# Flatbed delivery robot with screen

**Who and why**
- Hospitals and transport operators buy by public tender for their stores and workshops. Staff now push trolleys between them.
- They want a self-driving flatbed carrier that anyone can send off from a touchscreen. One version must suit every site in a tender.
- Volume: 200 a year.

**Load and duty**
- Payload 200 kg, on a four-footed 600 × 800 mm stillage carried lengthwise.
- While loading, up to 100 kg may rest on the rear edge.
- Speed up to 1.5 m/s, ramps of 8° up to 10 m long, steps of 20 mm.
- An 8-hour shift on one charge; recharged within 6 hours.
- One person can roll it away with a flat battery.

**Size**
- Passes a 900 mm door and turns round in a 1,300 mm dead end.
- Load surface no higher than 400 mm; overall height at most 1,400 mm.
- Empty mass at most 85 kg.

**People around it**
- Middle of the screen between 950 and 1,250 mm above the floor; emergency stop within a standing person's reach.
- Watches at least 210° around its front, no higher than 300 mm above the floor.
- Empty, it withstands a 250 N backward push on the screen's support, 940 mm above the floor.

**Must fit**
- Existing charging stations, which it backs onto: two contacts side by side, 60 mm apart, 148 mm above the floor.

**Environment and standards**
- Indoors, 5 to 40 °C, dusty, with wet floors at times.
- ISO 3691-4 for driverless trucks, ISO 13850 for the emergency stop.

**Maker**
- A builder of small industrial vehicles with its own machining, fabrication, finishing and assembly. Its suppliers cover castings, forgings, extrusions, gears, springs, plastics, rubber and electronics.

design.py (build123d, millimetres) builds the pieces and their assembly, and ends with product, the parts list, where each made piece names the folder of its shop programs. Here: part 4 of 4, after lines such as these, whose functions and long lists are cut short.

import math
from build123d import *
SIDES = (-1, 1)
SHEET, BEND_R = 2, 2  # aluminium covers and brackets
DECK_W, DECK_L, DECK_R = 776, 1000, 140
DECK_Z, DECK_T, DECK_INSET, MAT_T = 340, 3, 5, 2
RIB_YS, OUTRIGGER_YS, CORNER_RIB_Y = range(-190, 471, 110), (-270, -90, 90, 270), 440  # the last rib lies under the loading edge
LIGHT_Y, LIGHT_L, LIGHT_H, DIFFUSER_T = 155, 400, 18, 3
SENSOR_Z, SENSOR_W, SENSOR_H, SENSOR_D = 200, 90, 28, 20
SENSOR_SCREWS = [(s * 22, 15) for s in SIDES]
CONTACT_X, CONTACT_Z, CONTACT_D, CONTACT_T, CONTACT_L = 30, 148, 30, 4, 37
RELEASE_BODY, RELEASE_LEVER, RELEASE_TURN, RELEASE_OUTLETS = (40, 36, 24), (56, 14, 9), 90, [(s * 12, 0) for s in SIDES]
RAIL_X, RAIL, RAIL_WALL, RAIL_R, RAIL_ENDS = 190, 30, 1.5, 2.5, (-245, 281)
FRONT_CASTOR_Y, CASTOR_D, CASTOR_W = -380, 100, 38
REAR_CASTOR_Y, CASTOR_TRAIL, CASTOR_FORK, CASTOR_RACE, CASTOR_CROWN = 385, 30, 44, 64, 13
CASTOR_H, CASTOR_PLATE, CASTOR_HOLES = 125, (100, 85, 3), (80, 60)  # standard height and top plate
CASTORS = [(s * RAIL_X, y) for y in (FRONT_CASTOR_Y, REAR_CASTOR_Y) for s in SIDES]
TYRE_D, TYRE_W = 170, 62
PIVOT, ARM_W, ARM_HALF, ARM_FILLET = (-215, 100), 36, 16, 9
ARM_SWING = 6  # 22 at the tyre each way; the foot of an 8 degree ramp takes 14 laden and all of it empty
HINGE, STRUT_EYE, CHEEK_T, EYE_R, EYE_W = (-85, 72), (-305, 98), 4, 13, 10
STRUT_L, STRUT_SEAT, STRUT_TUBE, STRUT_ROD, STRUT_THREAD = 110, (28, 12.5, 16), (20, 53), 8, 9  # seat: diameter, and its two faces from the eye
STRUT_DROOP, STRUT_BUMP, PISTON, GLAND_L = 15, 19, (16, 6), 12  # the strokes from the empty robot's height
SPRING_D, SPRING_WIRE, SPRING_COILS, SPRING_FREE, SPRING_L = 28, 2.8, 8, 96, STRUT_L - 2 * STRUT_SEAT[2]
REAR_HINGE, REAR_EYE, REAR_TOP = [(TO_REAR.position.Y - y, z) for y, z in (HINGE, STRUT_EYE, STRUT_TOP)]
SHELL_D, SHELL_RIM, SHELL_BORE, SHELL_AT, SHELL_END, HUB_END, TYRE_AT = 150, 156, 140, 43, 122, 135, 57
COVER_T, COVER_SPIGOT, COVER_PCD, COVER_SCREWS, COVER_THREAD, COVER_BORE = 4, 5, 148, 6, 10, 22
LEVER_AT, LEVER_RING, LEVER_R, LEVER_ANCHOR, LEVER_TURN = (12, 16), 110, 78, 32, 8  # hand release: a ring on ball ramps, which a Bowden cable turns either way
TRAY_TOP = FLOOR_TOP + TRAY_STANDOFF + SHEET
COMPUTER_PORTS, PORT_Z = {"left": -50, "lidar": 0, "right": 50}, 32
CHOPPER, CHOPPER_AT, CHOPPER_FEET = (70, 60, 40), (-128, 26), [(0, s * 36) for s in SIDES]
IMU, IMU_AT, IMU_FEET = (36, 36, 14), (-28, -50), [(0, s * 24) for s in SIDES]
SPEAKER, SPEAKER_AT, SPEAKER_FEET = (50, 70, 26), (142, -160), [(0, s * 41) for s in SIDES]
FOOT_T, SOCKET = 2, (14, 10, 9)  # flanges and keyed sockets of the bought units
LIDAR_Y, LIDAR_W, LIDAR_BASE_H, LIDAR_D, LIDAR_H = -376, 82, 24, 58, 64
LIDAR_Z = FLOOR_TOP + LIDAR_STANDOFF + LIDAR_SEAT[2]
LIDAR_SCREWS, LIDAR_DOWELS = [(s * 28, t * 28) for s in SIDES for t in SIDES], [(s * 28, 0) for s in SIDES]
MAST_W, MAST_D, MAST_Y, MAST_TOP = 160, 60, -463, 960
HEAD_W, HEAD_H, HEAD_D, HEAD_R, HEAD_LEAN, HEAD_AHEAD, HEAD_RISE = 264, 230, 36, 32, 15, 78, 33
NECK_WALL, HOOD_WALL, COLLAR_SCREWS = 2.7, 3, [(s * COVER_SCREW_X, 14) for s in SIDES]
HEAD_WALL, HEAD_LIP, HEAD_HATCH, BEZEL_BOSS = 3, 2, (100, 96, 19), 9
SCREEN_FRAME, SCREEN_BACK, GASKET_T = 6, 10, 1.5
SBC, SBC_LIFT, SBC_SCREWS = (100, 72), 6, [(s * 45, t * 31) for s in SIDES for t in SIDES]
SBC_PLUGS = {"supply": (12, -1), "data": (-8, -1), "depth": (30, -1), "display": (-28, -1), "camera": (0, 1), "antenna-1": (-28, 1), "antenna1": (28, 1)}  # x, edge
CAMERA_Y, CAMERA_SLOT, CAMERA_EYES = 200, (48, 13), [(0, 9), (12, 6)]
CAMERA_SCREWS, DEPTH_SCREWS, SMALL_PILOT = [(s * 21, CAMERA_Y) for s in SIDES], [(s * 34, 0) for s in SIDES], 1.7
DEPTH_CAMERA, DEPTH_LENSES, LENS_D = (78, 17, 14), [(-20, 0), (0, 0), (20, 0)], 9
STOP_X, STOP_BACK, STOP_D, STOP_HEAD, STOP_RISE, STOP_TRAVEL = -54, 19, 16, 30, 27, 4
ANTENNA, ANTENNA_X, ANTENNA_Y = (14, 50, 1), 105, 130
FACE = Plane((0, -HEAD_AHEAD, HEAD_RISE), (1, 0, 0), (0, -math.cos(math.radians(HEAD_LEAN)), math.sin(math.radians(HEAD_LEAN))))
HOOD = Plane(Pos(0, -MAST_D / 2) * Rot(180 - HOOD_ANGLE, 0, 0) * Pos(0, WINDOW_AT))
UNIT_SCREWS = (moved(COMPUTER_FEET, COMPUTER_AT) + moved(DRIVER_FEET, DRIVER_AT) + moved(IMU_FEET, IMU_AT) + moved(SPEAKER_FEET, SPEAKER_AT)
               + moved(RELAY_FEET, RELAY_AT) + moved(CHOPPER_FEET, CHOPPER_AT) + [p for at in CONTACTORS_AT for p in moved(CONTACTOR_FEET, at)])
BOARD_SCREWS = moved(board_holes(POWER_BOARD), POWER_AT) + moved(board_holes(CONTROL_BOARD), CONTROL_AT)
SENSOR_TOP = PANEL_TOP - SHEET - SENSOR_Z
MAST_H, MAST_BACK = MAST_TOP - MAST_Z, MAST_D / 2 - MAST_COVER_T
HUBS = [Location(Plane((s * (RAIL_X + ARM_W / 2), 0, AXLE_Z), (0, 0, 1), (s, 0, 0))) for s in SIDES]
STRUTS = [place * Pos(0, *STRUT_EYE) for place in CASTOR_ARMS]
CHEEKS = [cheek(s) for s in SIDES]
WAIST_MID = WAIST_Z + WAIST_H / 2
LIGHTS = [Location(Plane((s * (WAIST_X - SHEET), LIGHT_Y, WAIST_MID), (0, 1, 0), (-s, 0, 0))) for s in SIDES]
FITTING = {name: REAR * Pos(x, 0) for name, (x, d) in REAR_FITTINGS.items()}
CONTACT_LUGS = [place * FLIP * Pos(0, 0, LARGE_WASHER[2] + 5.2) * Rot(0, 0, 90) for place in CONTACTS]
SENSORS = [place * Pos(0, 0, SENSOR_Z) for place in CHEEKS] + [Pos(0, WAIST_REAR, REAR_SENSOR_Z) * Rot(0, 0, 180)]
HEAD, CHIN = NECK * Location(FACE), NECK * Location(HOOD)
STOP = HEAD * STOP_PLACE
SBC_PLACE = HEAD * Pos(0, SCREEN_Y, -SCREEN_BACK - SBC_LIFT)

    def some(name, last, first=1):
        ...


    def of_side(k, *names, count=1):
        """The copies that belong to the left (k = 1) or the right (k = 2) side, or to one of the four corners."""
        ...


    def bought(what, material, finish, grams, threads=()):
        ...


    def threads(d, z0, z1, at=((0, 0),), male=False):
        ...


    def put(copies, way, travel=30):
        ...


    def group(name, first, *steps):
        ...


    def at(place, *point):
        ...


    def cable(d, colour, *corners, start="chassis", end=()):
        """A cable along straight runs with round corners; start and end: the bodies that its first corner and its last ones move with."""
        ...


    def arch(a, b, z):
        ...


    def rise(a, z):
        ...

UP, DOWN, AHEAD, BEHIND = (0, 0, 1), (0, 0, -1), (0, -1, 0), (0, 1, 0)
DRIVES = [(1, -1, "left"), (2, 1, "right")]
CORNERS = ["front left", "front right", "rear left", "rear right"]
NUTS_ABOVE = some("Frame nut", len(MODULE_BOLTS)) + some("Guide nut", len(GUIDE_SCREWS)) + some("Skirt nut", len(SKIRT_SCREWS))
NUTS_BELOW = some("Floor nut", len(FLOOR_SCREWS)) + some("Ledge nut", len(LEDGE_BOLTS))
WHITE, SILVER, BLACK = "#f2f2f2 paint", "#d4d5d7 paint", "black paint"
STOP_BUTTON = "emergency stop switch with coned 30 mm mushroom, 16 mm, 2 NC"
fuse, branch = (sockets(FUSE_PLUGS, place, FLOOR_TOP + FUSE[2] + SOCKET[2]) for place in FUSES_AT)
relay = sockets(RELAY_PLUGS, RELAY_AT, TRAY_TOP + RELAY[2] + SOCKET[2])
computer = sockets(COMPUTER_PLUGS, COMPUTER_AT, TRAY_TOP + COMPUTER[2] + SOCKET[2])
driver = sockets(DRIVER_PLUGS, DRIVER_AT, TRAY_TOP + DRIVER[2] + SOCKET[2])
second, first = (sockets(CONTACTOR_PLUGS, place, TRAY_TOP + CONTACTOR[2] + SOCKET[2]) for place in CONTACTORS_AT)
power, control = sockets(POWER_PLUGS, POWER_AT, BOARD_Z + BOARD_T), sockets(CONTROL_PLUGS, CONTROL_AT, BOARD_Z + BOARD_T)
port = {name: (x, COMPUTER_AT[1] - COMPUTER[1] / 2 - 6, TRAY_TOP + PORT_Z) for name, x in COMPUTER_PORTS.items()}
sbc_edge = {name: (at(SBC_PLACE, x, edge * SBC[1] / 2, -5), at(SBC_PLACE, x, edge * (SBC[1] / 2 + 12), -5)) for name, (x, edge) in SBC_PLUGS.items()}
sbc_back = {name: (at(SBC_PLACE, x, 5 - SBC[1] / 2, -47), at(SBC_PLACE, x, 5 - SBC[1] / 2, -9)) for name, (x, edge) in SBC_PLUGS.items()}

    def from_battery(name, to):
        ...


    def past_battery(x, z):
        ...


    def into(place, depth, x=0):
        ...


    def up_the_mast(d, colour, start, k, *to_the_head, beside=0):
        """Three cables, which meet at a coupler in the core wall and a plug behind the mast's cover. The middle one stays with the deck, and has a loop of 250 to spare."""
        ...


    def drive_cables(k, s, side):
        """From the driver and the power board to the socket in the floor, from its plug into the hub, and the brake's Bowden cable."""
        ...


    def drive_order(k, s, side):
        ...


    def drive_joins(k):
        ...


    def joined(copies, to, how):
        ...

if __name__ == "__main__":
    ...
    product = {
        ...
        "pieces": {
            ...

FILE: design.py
            "Inertial unit": bought("six-axis inertial sensor, USB 5 V", "aluminium 6061-T6", "#b02820 paint", 35),
            "Speaker": bought("boxed speaker 4 ohm 3 W", "ABS", "black plastic", 60),
            "Lidar": bought("2D lidar 270 degrees, 25 m, 905 nm, Ethernet, 12 V 3 W", "aluminium A380", BLACK, 380, threads(4, 0, 9, LIDAR_SCREWS)),
            "Low sensor": bought("stereo depth sensor 90 x 28 x 20, USB 5 V 2 W", "aluminium 6063-T6", BLACK, 70, threads(3, SENSOR_TOP, SENSOR_TOP - 8, SENSOR_SCREWS)),
            "Light bar": bought("LED light bar 390 mm, 12 V 2 W", "PC", "white plastic", 45),
            "Edge sign": bought("self-adhesive sign 120 x 40, no sitting or loading on the edge", "PC", "#e0b000 plastic", 3),
            "Isolator": bought("battery isolator switch 100 A 48 V, 22 mm", "PA6-GF30", "red plastic", 80, threads(22, -SHEET, 7, male=True)),
            **{name: bought("panel nut M22 x 1", "brass C360", "nickel", 8, threads(22, 0, 4)) for name in ("Isolator nut", "Release nut")},
            **{name: bought("panel push button 16 mm, 1 NO, 24 V", "stainless steel 304", "stainless steel", 14, threads(16, 0, -14, male=True)) for name in ("Start button", "Power button")},
            "Start nut": bought("panel nut M16 x 1", "brass C360", "nickel", 3, threads(16, 0, 3)),
            "Charge socket": bought("circular panel socket 20 mm, 3 female poles, 10 A", "zinc", "nickel", 18, threads(20, 0, -12, male=True)),
            "Socket nut": bought("panel nut M20 x 1", "brass C360", "nickel", 4, threads(20, 0, 3)),
            "Touchscreen": bought("10.1 inch touchscreen module 1280 x 800, 5 V 4 W", "glass", "#0b0b0d plastic", 390, threads(3, -SCREEN_BACK - SBC_LIFT, -SCREEN_BACK, SBC_SCREWS)),
            "Screen computer": bought("single-board computer with Wi-Fi and 4G, 12 V 5 W", "FR4", "green plastic", 70),
            "Face camera": bought("USB camera module with light sensor, 5 V", "FR4", "#303032 plastic", 4),
            "Depth camera": bought("depth camera module 79 x 63 degrees, USB 5 V 2 W", "aluminium 6063-T6", BLACK, 26, threads(3, -HOOD_WALL, -HOOD_WALL - 7, DEPTH_SCREWS)),
            **{name: bought("keyed in-line cable coupler 14 mm, 4 poles, 4 A, in an adhesive clip", "PA6", "black plastic", 14) for name in ("Mast plug", "Deck coupler")},  # each of three has its own keying
            "Antenna": bought("adhesive patch antenna, Wi-Fi and 4G", "FR4", "black plastic", 2),
            "Stop button body": bought(STOP_BUTTON, "PA6", "#a01818 plastic", 5, threads(STOP_D, -0.5, -9.5, male=True)),
            "Stop button head": bought(STOP_BUTTON, "PA6", "#c01c1c plastic", 6),
            "Stop button nut": bought(STOP_BUTTON, "PA6", "grey plastic", 1, threads(STOP_D, 0, 4)),
            "Stop button contacts": bought(STOP_BUTTON, "PA6", "grey plastic", 5),
        },
        "bodies": {
            "chassis": ["Floor plate-1"],
            **{f"{side} arm": of_side(k, "Rocker", "Axle cap", "Axle", "Lead seal", "Lead grommet", "Key", "Stator carrier", "Circlip", "Stator", "Encoder reader", "Brake body")
               + of_side(k, "Reader screw", "Bearing inner ring", "Brake screw", count=2) + of_side(k, "Clamp screw", count=4) + of_side(k, "Pivot bush", count=6)
               + [f"Buffer-{k + 4}"] for k, s, side in DRIVES},
            **{f"{corner} arm": of_side(k, "Castor seat", "Castor plate", "Stop plate") + of_side(k, "Arm cheek", "Arm spacer", "Hinge pin", "Hinge washer", "Hinge nut", count=2)
               + of_side(k, "Castor bolt", count=4) + [f"Buffer-{k}"] * (k <= 2) for k, corner in enumerate(CORNERS, 1)},
            **{f"{corner} strut": [f"Damper body-{k}"] for k, corner in enumerate(CORNERS, 1)},
            **{f"{corner} strut rod": of_side(k, "Damper rod", "Strut eye") for k, corner in enumerate(CORNERS, 1)},
            **{f"{side} brake lever": [f"Brake lever-{k}"] for k, s, side in DRIVES},
            **{f"{side} wheel": of_side(k, "Hub shell", "Magnet ring", "Tyre", "Hub cover", "Shaft seal", "O-ring", "Encoder ring", "Brake disc")
               + of_side(k, "Bearing outer ring", count=2) + of_side(k, "Hub screw", count=COVER_SCREWS) for k, s, side in DRIVES},
            **{f"{corner} fork": [f"Castor fork-{k}"] for k, corner in enumerate(CORNERS, 1)},
            **{f"{corner} castor": [f"Castor wheel-{k}"] for k, corner in enumerate(CORNERS, 1)},
            "stop button": ["Stop button head-1"],
            "release lever": ["Release lever-1"],
        },
        "joins": [
            *joined(some("Rail", 2) + ["Cross member-1", "Front member-1", "Nose rail-1", "Dock plate-1"] + some("Ballast bar", 2), "Floor plate-1", "weld"),  # MIG, stitched
            *[[member, rail, "weld"] for member in ("Cross member-1", "Front member-1") for rail in some("Rail", 2)], ["Nose rail-1", "Front member-1", "weld"],
            *joined(some("Post", 3), "Rail-1", "weld"), *joined(some("Post", 6, 4), "Rail-2", "weld"), *joined(some("Post cap", 6), some("Post", 6), "weld"),
            *joined(NUTS_ABOVE + NUTS_BELOW, "Floor plate-1", "weld"), *joined(some("Dock nut", 2), "Dock plate-1", "weld"),  # projection welds
            *joined(some("Deck beam", 2) + some("Deck rib", len(RIB_YS)) + some("Outrigger", 8) + some("Corner rib", 4) + some("Edge strip", 2) + ["Mast bearer-1", "Deck guard-1"], "Deck plate-1", "weld"),  # TIG, stitched
            *[[copy, f"Deck beam-{k}", "weld"] for k in (1, 2) for copy in some("Deck rib", len(RIB_YS)) + ["Mast bearer-1", "Deck guard-1"] + of_side(k, "Edge strip") + of_side(k, "Deck boss", count=3)],
            *[[rib, other, "weld"] for k in (1, 2) for rib in of_side(k, "Outrigger", count=4) + of_side(k, "Corner rib", count=2) for other in of_side(k, "Deck beam", "Edge strip")],
            *[[wall, side, "weld"] for wall in ("Waist front-1", "Rear panel-1") for side in some("Waist side", 2)], ["Core wall-1", "Core wall-2", "weld"],
            *joined(["Waist front-1", "Rear panel-1"] + some("Waist side", 2) + some("Core wall", 2), "Waist lid-1", "weld"),  # TIG, ground flush
            ["Mast-1", "Mast foot-1", "weld"], *joined(some("Mast plug", 3), "Mast-1", "glue"), *joined(some("Deck coupler", 3), "Core wall-2", "glue"),
            *joined(some("Rail plug", 5), ["Front member-1", "Front member-1", "Nose rail-1", "Rail-1", "Rail-2"], "press"),
            *drive_joins(1), *drive_joins(2),
            *joined(some("Tray nut", len(UNIT_SCREWS)) + some("Board standoff", len(BOARD_SCREWS)), "Electronics tray-1", "press"),
            *joined(some("Panel nut", 2), "Left sensor panel-1", "press"), *joined(some("Panel nut", 4, 3), "Right sensor panel-1", "press"),
            *joined(some("Mast nut", 4), "Mast-1", "press"), *joined(some("Rivet nut", 6), "Mast bearer-1", "crimp"), *joined(some("Rivet nut", 6), "Deck plate-1", "crimp"), *joined(some("Lidar dowel", 2), "Lidar seat-1", "press"),
            *joined(some("Bracket nut", 10), "Head bracket-1", "press"), *joined(some("Deck plug", 6), "Deck plate-1", "press"),
            *joined(some("Bezel insert", 8), "Head bezel-1", "press"),  # knurled, and melted in with a hot tip
            *joined(some("Edge sign", 2), some("Waist side", 2), "glue"), *joined(some("Light diffuser", 2), some("Waist side", 2), "glue"), *joined(some("Light bar", 2), some("Light diffuser", 2), "glue"),  # stuck with clear acrylic tape
            *joined(some("Antenna", 2) + some("Head stiffener", 2), "Head back-1", "glue"), ["Camera window-1", "Neck-1", "glue"], ["Mat-1", "Deck plate-1", "glue"], ["Battery pad-1", "Battery tray-1", "glue"], ["Screen gasket-1", "Head bezel-1", "glue"],
        ],
        "joints": [
            *[{"name": f"{side} suspension", "type": "hinge", "on": "chassis", "moves": f"{side} arm", "at": [s * RAIL_X, *PIVOT], "axis": [1, 0, 0], "range": [-ARM_SWING, ARM_SWING]}
              for k, s, side in DRIVES],
            *[joint for corner, strut in zip(CORNERS, STRUTS) for joint in (
                {"name": f"{corner} strut top", "type": "hinge", "on": "chassis", "moves": f"{corner} strut", "at": at(strut, 0, 0, STRUT_L), "axis": [-1, 0, 0]},
                {"name": f"{corner} strut", "type": "slide", "on": f"{corner} strut", "moves": f"{corner} strut rod", "at": strut.position, "axis": UP, "range": [-STRUT_DROOP, STRUT_BUMP]},
                {"name": f"{corner} arm", "type": "hinge", "on": f"{corner} strut rod", "moves": f"{corner} arm", "at": strut.position, "axis": [-1, 0, 0]})],
            *[{"name": f"{side} brake lever", "type": "hinge", "on": f"{side} arm", "moves": f"{side} brake lever", "at": at(HUBS[k - 1], 0, 0, sum(LEVER_AT) / 2), "axis": [-1, 0, 0], "range": [0, LEVER_TURN]}
              for k, s, side in DRIVES],
            {"name": "brake release", "type": "hinge", "on": "chassis", "moves": "release lever", "at": FITTING["release"].position, "axis": AHEAD, "range": [0, RELEASE_TURN], "holds_by": ["Release lever-1", "Release body-1"]},
            *[{"name": f"{side} wheel", "type": "hinge", "on": f"{side} arm", "moves": f"{side} wheel", "at": at(HUBS[k - 1], 0, 0, TYRE_AT + TYRE_W / 2), "axis": [1, 0, 0]} for k, s, side in DRIVES],
            *[{"name": f"{corner} swivel", "type": "hinge", "on": f"{corner} arm", "moves": f"{corner} fork", "at": [x, y, CASTOR_H - CASTOR_CROWN], "axis": UP} for corner, (x, y) in zip(CORNERS, CASTORS)],
            *[{"name": f"{corner} castor", "type": "hinge", "on": f"{corner} fork", "moves": f"{corner} castor", "at": [x, y + CASTOR_TRAIL, CASTOR_D / 2], "axis": [1, 0, 0]} for corner, (x, y) in zip(CORNERS, CASTORS)],
            {"name": "stop button", "type": "slide", "on": "chassis", "moves": "stop button", "at": at(STOP, 0, 0, STOP_RISE), "axis": -STOP.z_axis.direction, "range": [0, STOP_TRAVEL]},
        ],
        "stops": [
            *[{"joint": f"{side} suspension", "at": end, "between": [f"Rocker-{k}", other]} for k, s, side in DRIVES for end, other in ((ARM_SWING, "Floor plate-1"), (-ARM_SWING, f"Pivot fork-{k}"))],
            *[{"joint": f"{corner} strut", "at": end, "between": of_side(k, "Damper rod", "Damper body")} for k, corner in enumerate(CORNERS, 1) for end in (-STRUT_DROOP, STRUT_BUMP)],
        ],
        "loops": [{"between": [f"{side} arm", f"{end} {side} arm"], "at": [s * RAIL_X, *hinge], "axis": [1, 0, 0]} for k, s, side in DRIVES for end, hinge in (("front", HINGE), ("rear", REAR_HINGE))],
        "bends": [pair for k, s, side in DRIVES for pair in ([f"Buffer-{k}", "Floor plate-1"], [f"Buffer-{k + 2}", f"Castor seat-{k + 2}"], [f"Buffer-{k + 4}", "Floor plate-1"])],
        "springs": [{"copy": f"Strut spring-{k}", "from": [f"{corner} strut rod", at(strut, 0, 0, STRUT_SEAT[2])], "to": [f"{corner} strut", at(strut, 0, 0, STRUT_SEAT[2] + SPRING_L)]}
                    for k, (corner, strut) in enumerate(zip(CORNERS, STRUTS), 1)],
        "couples": [{"follows": f"{side} brake lever", "drive": "brake release", "ratio": LEVER_TURN / RELEASE_TURN, "cable": True} for k, s, side in DRIVES],
        "rolls": {"along": AHEAD, "wheels": [[f"{side} wheel", f"Tyre-{k}"] for k, s, side in DRIVES] + [[f"{corner} castor", f"Castor wheel-{k}"] for k, corner in enumerate(CORNERS, 1)]},
        # Direct drive, 0.95 N m an ampere; 1.5 m/s is 1011 degrees a second. 12 N m is 9.6 kPa of shear in the gap and about 40 W in the copper, which the hub sheds.
        # With the full load each wheel needs 2.3 N m on the level and 8.1 to speed up. An 8 degree ramp asks 18.2 (19 A, 90 W), which is short-time duty
        # under the thermistor's watch; 28 N m loses 210 W. Holding on that ramp asks 16 of a brake.
        # Together the tyres carry 340 N empty and 1390 full, half the weight. With the load in the middle (y = 40) they hold on the ramp at a friction of 0.28
        # (0.31 with the castors reversed), climb it at 0.32, restart on it at 0.43, and start over a 10 mm sill at 0.34. A 20 mm square step is taken from 0.4 m/s, on 14 of the struts' 19.
        # At rest all wheels stay down with the full load's centre from y = -260 to 380, or with 150 kg on the rear edge. For level travel it lies from -160 to 240;
        # for ramps and steps within 100 of the middle, where holding takes 0.39 at most.
        "drives": [{"joint": f"{side} wheel", "by": [f"Stator-{k}", f"Magnet ring-{k}"], "rated": 12, "peak": 28, "speed": 1011, "brake": True} for k, s, side in DRIVES],
        "tools": [{"on": "Deck plate-1", "at": [0, 40, DECK_Z + DECK_T + MAT_T], "payload_kg": 200}],
        "carries": [{"on": ["Deck plate-1"], "newtons": 1962}],
        # Cables of 3 to 6 mm that run alone to a unit are sheathed, with all its cores inside; under the floor each drive's leads share a braided sleeve
        # Rails
        #   25.6 V, 60 A: battery > main fuse > isolator > two contactors in series > motor driver; return from the driver to the battery; 10 mm2
        #   25.6 V, 15 A: isolator > branch fuse > power board, which fuses it again for the converters and the power button, and takes the 8 A charge
        #   24 V, 5 A: the power board's converter > 4 A blade fuse > safety relay, contactor coils and brakes, 2.3 A at any battery voltage up to the chopper's 31
        #   12 V, 3 A: power board > computer, lidar, light bars        12 V, 3 A: power board > screen computer
        #   5 V, 0.2 A: power board > control board                     5 V by USB: each computer > its sensors, cameras and screen
        #   The isolator is for service and transport. The power button starts the converters, and the control board holds them on until the computers
        #   have shut down, at the next press or at a low battery. The socket charges it switched off too, and a live dock wakes
        #   the control board and the screen with its computer: the other computer and the sensors sleep until the charge ends or the screen sends the robot off.
        # Loads and inputs
        #   each hub motor (13 A, 30 A peak): motor driver, three phase leads of 2.5 mm2 through the drive's plug and the axle
        #   its encoder, Hall sensors and thermistor: the grey lead beside them, whose branch to the stator isn't drawn
        #   brake chopper (20 A): on the driver's bus; it takes the 480 W of a descent that a full battery refuses, and when it is hot the robot stops
        #   each brake (1 A): the safety relay's third contact and the power board's brake relay in series, read back; two cores through plug and rocker
        #   stop button: four cores down the mast to the safety relay, whose first two contacts each feed a contactor coil
        #   start button and the contactors' mirror contacts: the safety relay's reset loop
        #   battery data, driver CAN, the release lever's switch (no drive while the brakes are lifted by hand): control board
        #   lidar (Ethernet), the low sensors at front and rear, inertial unit, speaker, control board: computer; screen, cameras, antennas: screen computer
        #   charging contacts: the power board's blocking diodes and charge relay, closed once the dock's voltage is read
        #   charge socket: its fuse; the plug earths the third pole, which bars the drive. There is no fan.
        "cables": [
            cable(6, "red", *from_battery("plus", fuse["in"])),
            cable(6, "red", *rise(fuse["out"], WAIST_MID), *into(FITTING["isolator"], 36, -12)),
            cable(6, "red", *rise(first["in"], 232), (158, 90, 232), *past_battery(158, WAIST_MID), *into(FITTING["isolator"], 36, 12)),
            cable(6, "red", *arch(first["out"], second["in"], 228)),
            cable(6, "red", *arch(second["out"], driver["plus"], 230)),
            cable(6, "black", *from_battery("minus", driver["minus"])),
            cable(6, "black", *arch(driver["chopper"], (*CHOPPER_AT, TRAY_TOP + CHOPPER[2] + SOCKET[2]), 232)),
            cable(6, "red", *rise(branch["in"], 215), *into(FITTING["isolator"], 36, 12)),
            cable(3, "red", *rise(power["supply"], 245), (150, 90, 245), *past_battery(150, 188), *rise(branch["out"], 188)[::-1]),
            cable(3, "black", *arch(driver["minus"], power["supply"], 250)),
            cable(3, "white", *arch(power["coil1"], first["coil"], 218)),
            cable(3, "white", *arch(power["coil2"], second["coil"], 218)),
            cable(5, "yellow", *arch(power["relay"], relay["outputs"], 270)),

            *[cable(3, "yellow", *arch(relay["mirror"], contactor["mirror"], 264)) for contactor in (first, second)],
            cable(3, "yellow", *rise(relay["start"], 282), (168, 60, 282), *past_battery(168, 222), *into(FITTING["start"], 24)),
            cable(3, "grey", *rise(power["button"], 255), (150, 90, 255), *past_battery(150, 220), *into(FITTING["power"], 24)),
            *drive_cables(*DRIVES[0]), *drive_cables(*DRIVES[1]),
            *[cable(3, colour, *rise(power["dock"], 212), (0, 100, 212), *past_battery(s * 163, 212), (s * CONTACT_X, 390, 180), at(lug, 8, 0, 45), at(lug, 8, 0, 10))
              for s, colour, lug in zip(SIDES, ("black", "red"), CONTACT_LUGS)],
            cable(5, "black", *rise(power["socket"], 240), (-158, 90, 240), *past_battery(-158, WAIST_MID), *into(FITTING["socket"], 14)),
            cable(3, "grey", *rise(control["release"], 215), (-150, 90, 215), *past_battery(-150, 188), *into(FITTING["release"], SHEET + RELEASE_BODY[2])),
            cable(4, "black", *rise(computer["rear"], 250), (-150, 90, 250), *past_battery(-150, 218), at(SENSORS[2], 0, 70, 0), at(SENSORS[2], 0, SHEET + SENSOR_D + 6, 0)),
            cable(3, "grey", *from_battery("data", control["battery"])),
            cable(3, "grey", *arch(control["can"], driver["can"], 208)),
            cable(4, "grey", *arch(control["power"], power["control"], 200)),
            cable(3, "grey", *arch(control["computer"], computer["control"], 222)),
            cable(3, "black", *arch((*IMU_AT, TRAY_TOP + IMU[2] + SOCKET[2]), computer["imu"], 222)),
            cable(4, "black", *arch(power["computer"], computer["supply"], 228)),
            cable(3, "black", *arch((SPEAKER_AT[0], SPEAKER_AT[1] - 27, TRAY_TOP + SPEAKER[2] + SOCKET[2]), computer["speaker"], 222)),
            cable(5, "blue", *rise((0, LIDAR_Y, LIDAR_Z - 6), TRAY_TOP + PORT_Z), port["lidar"]),
            cable(3, "black", *rise(power["lidar"], 192), (95, -230, 192), *rise((4, LIDAR_Y, LIDAR_Z - 6), 192)[::-1]),
            *[cable(4, "black", at(SENSORS[k - 1], 0, SHEET + SENSOR_D + 6, 0), at(SENSORS[k - 1], 0, 44, 0), (s * 110, -320, SENSOR_Z), Vector(port[side]) - (0, 40, 0), port[side]) for k, s, side in DRIVES],
            *[cable(3, "white", *rise(power["lights"], 212), (162, -243, 212), (s * 225, -243, 212), at(light, -LIGHT_L / 2 - 40, 0, DIFFUSER_T + 4), at(light, 5 - LIGHT_L / 2, 0, DIFFUSER_T + 4))
              for s, light in zip(SIDES, LIGHTS)],
            *[core for s, colour in zip(SIDES, ("red", "black")) for core in up_the_mast(2, colour, power["head"], 2, *sbc_back["supply"], beside=2 * s)],
            *up_the_mast(5, "blue", computer["head"], 1, *sbc_back["data"]),
            *up_the_mast(5, "yellow", relay["stop"], 0, at(HEAD, -22, 66, -62), at(HEAD, -40, 86, -26), at(STOP, -4, 0, -110), at(STOP, 0, 0, -60), at(STOP, 0, 0, -28)),
            cable(3, "black", *sbc_edge["depth"], at(CHIN, 20, 0, -30), at(CHIN, 20, 0, -DEPTH_CAMERA[2])),
            cable(1, "orange", *sbc_edge["display"], at(SBC_PLACE, SBC_PLUGS["display"][0], -66, 2)),
            cable(2, "black", *sbc_edge["camera"], at(HEAD, 0, CAMERA_Y - 4, -14)),
            *[cable(1.2, "black", *sbc_edge[f"antenna{s}"], at(HEAD, s * (ANTENNA_X - 2), ANTENNA_Y + ANTENNA[1] / 2 - 2, HEAD_WALL + 3 - HEAD_D)) for s in SIDES],
        ],
        # Castor, pad, fork, guide, clamp, brake, hub and mast screws, buffers and standoffs go in with medium threadlocker.
        # The clamp screws are tightened crosswise to 7 N m and no further, with the gap even on both sides of the axle.
        # Service: a drive comes out downward after its plug, its Bowden cable, the struts' lower pins and four bolts. Battery, fuses and boards lie open
        # once the deck's six screws are out and it is set back on its slack harness; three couplers then free it.
        "order": [
            {"put": ["Floor plate-1"]}, put(NUTS_ABOVE, UP), put(NUTS_BELOW, DOWN), put(some("Rail", 2) + some("Ballast bar", 2) + ["Nose rail-1"], UP), put(["Cross member-1", "Front member-1"], UP, 50),
            put(some("Post", 6), UP), put(some("Post cap", 6), UP), put(some("Strut lug", 4) + some("Rear lug", 4), UP, 170), put(some("Stop plate", 6, 5), DOWN, 60), put(some("Splash wall", 2), UP, 160),
            group("dock plate", "Dock plate-1", put(some("Dock nut", 2), AHEAD)), put("@dock plate", UP),
            put("Rail plug-1", (-1, 0, 0)), put("Rail plug-2", (1, 0, 0)), {"put": ["Rail plug-3"], "path": [(0, -13, 0), (0, 0, 40)]}, put(some("Rail plug", 5, 4), BEHIND, 60), put(some("Buffer", 4, 3), DOWN, 60),
            put(some("Drive socket", 2), DOWN), put(some("Drive socket nut", 2), UP, 50),
            *drive_order(*DRIVES[0]), *drive_order(*DRIVES[1]),
            put(some("Skirt standoff", 6), DOWN), put(some("Skirt washer", 12, 7), DOWN), put("Skirt-1", DOWN, 190), put(some("Skirt washer", 6), DOWN), put(some("Skirt screw", 6), DOWN),
            group("charging block", "Charging block-1", put(some("Charging contact", 2), BEHIND, 50), *[put(some(name, 2), AHEAD) for name in ("Contact washer", "Contact nut", "Cable lug", "Lug nut")]),
            put(some("Dock standoff", 2), BEHIND), put("@charging block", BEHIND), put(some("Block washer", 2), BEHIND), put(some("Block screw", 2), BEHIND, 40),
            put(some("Tray standoff", 4) + some("Lidar standoff", 4) + some("Ledge standoff", 2) + some("Waist standoff", 4), UP),
            group("electronics", "Electronics tray-1", put(some("Tray nut", len(UNIT_SCREWS)) + some("Board standoff", len(BOARD_SCREWS)), DOWN),
                  put(["Power board-1", "Control board-1"], UP), put(some("Board screw", len(BOARD_SCREWS)), UP),
                  put(["Computer-1", "Motor driver-1", "Safety relay-1", "Brake chopper-1", "Inertial unit-1", "Speaker-1"] + some("Contactor", 2), UP), put(some("Unit screw", len(UNIT_SCREWS)), UP, 110)),
            put("@electronics", UP, 180), put(some("Tray screw", 4), UP, 80), put(["Main fuse-1", "Branch fuse-1"], UP, 50), put(some("Fuse screw", 4), UP, 50),
            put("Battery tray-1", UP, 180), put("Battery pad-1", UP, 50), put("Battery-1", UP, 180), put("Battery strap-1", UP, 180), put(some("Strap screw", 4), UP, 150),
            group("lidar", "Lidar seat-1", put(some("Lidar dowel", 2), UP), put("Lidar-1", UP), put(some("Lidar screw", 4), DOWN)), put("@lidar", UP), put(some("Seat screw", 4), UP, 90),
            *[group(f"{side} sensor", f"{side.title()} sensor panel-1", put(of_side(k, "Panel nut", count=2), DOWN), put(f"Low sensor-{k}", CHEEKS[k - 1].y_axis.direction, 40), put(of_side(k, "Sensor screw", count=2), UP))
              for k, s, side in DRIVES],
            group("ledge", "Ledge-1", put("@left sensor", DOWN, 70), put("@right sensor", DOWN, 70), put(some("Panel screw", 4), UP)),
            put("@ledge", UP, 150), put(some("Ledge washer", 2), UP), put(some("Ledge bolt", 2), UP),
            group("waist", "Waist lid-1", put("Core wall-1", UP), put("Core wall-2", UP, 80), *[put(wall, DOWN, 70) for wall in ("Waist front-1", "Waist side-1", "Waist side-2", "Rear panel-1")],
                  *[put(f"{name}-{k}", (-s, 0, 0)) for name in ("Light diffuser", "Light bar") for k, s, side in DRIVES],
                  *[put(f"Edge sign-{k}", (s, 0, 0)) for k, s, side in DRIVES],
                  put(["Isolator-1", "Release body-1"], AHEAD), put(["Isolator nut-1", "Release nut-1", "Start button-1", "Power button-1", "Charge socket-1"], BEHIND), put("Release lever-1", BEHIND),
                  put(some("Start nut", 2) + ["Socket nut-1"], AHEAD), put("Low sensor-3", DOWN, 70), put(some("Sensor screw", 6, 5), UP), put(some("Deck coupler", 3), BEHIND)),
            put("@waist", UP, 150), put(some("Waist screw", 4), UP),
            group("deck", "Deck plate-1", put(some("Deck beam", 2), DOWN), put(some("Deck rib", len(RIB_YS)) + some("Outrigger", 8) + some("Corner rib", 4) + ["Mast bearer-1", "Deck guard-1"], DOWN, 60),
                  put(some("Edge strip", 2), DOWN, 60), put(some("Deck boss", 6), DOWN),
                  put(some("Rivet nut", 6) + ["Grommet-1"], UP), put(some("Grommet", 3, 2), BEHIND), put("Deck rim-1", DOWN, 70), put(some("Rim screw", 8), DOWN), put("Mat-1", UP)),
            put("@deck", UP), put(some("Deck screw", 6), UP, 80), put(some("Deck plug", 6), UP),
            group("face", "Head bezel-1", *[put(copies, -FACE.z_dir) for copies in (
                some("Bezel insert", 8), "Screen gasket-1", "Touchscreen-1", some("Screen screw", 4), "Screen computer-1", some("Computer screw", 4), "Face camera-1", some("Camera screw", 2))]),
            group("bracket", "Head bracket-1", put(some("Bracket nut", 2), BEHIND, 10), put(some("Bracket nut", 6, 3), -FACE.z_dir), put(some("Bracket nut", 10, 7), AHEAD, 10)),
            group("head", "Neck-1", put("Depth camera-1", -HOOD.z_dir), put(some("Hood screw", 2), HOOD.z_dir), put("Camera window-1", HOOD.z_dir),
                  put("@bracket", DOWN, 160), put(some("Collar washer", 2), BEHIND), put(some("Collar screw", 2), BEHIND),
                  *[put(copies, FACE.z_dir, 50) for copies in ("Head back-1", some("Head stiffener", 2), some("Flange screw", 4), some("Antenna", 2))],
                  put(["Stop button body-1", "Stop button head-1"], STOP.z_axis.direction),
                  *[{"put": [copy], "path": [STOP.z_axis.direction * -15, FACE.z_dir * 50]} for copy in ("Stop button nut-1", "Stop button contacts-1")],
                  put("@face", FACE.z_dir, 40), put(some("Head screw", 4), -FACE.z_dir, 40)),
            group("mast", "Mast foot-1", put("Mast-1", UP), put(some("Mast nut", 4), AHEAD, 10), put(some("Mast plug", 3), BEHIND, 70)),
            put("@mast", UP), put(some("Mast bolt", 6), UP, MAST_H + 30), put("@head", UP, 50), put(some("Neck screw", 2), AHEAD), put("Mast cover-1", BEHIND), put(some("Cover screw", 6), BEHIND),
        ],
        "show": [
            {"move": {"roll": 600}, "seconds": 2},
            {"move": {f"{corner} swivel": 180 for corner in CORNERS}, "seconds": 1.2},
            {"move": {"roll": 0}, "seconds": 2},
            {"move": {"stop button": STOP_TRAVEL}, "seconds": 0.4},
            {"move": {"brake release": RELEASE_TURN}, "seconds": 0.6},
        ],
        "spec": {"size": [DECK_W, None, 1240], "grams": 82000, "volts": 25.6, "watts": 89, "run_hours": 8,
                 "loads": [{"on": "Mast-1", "newtons": 250, "way": BEHIND, "at": [0, MAST_Y - MAST_D / 2, MAST_TOP - 20]}]},
    }
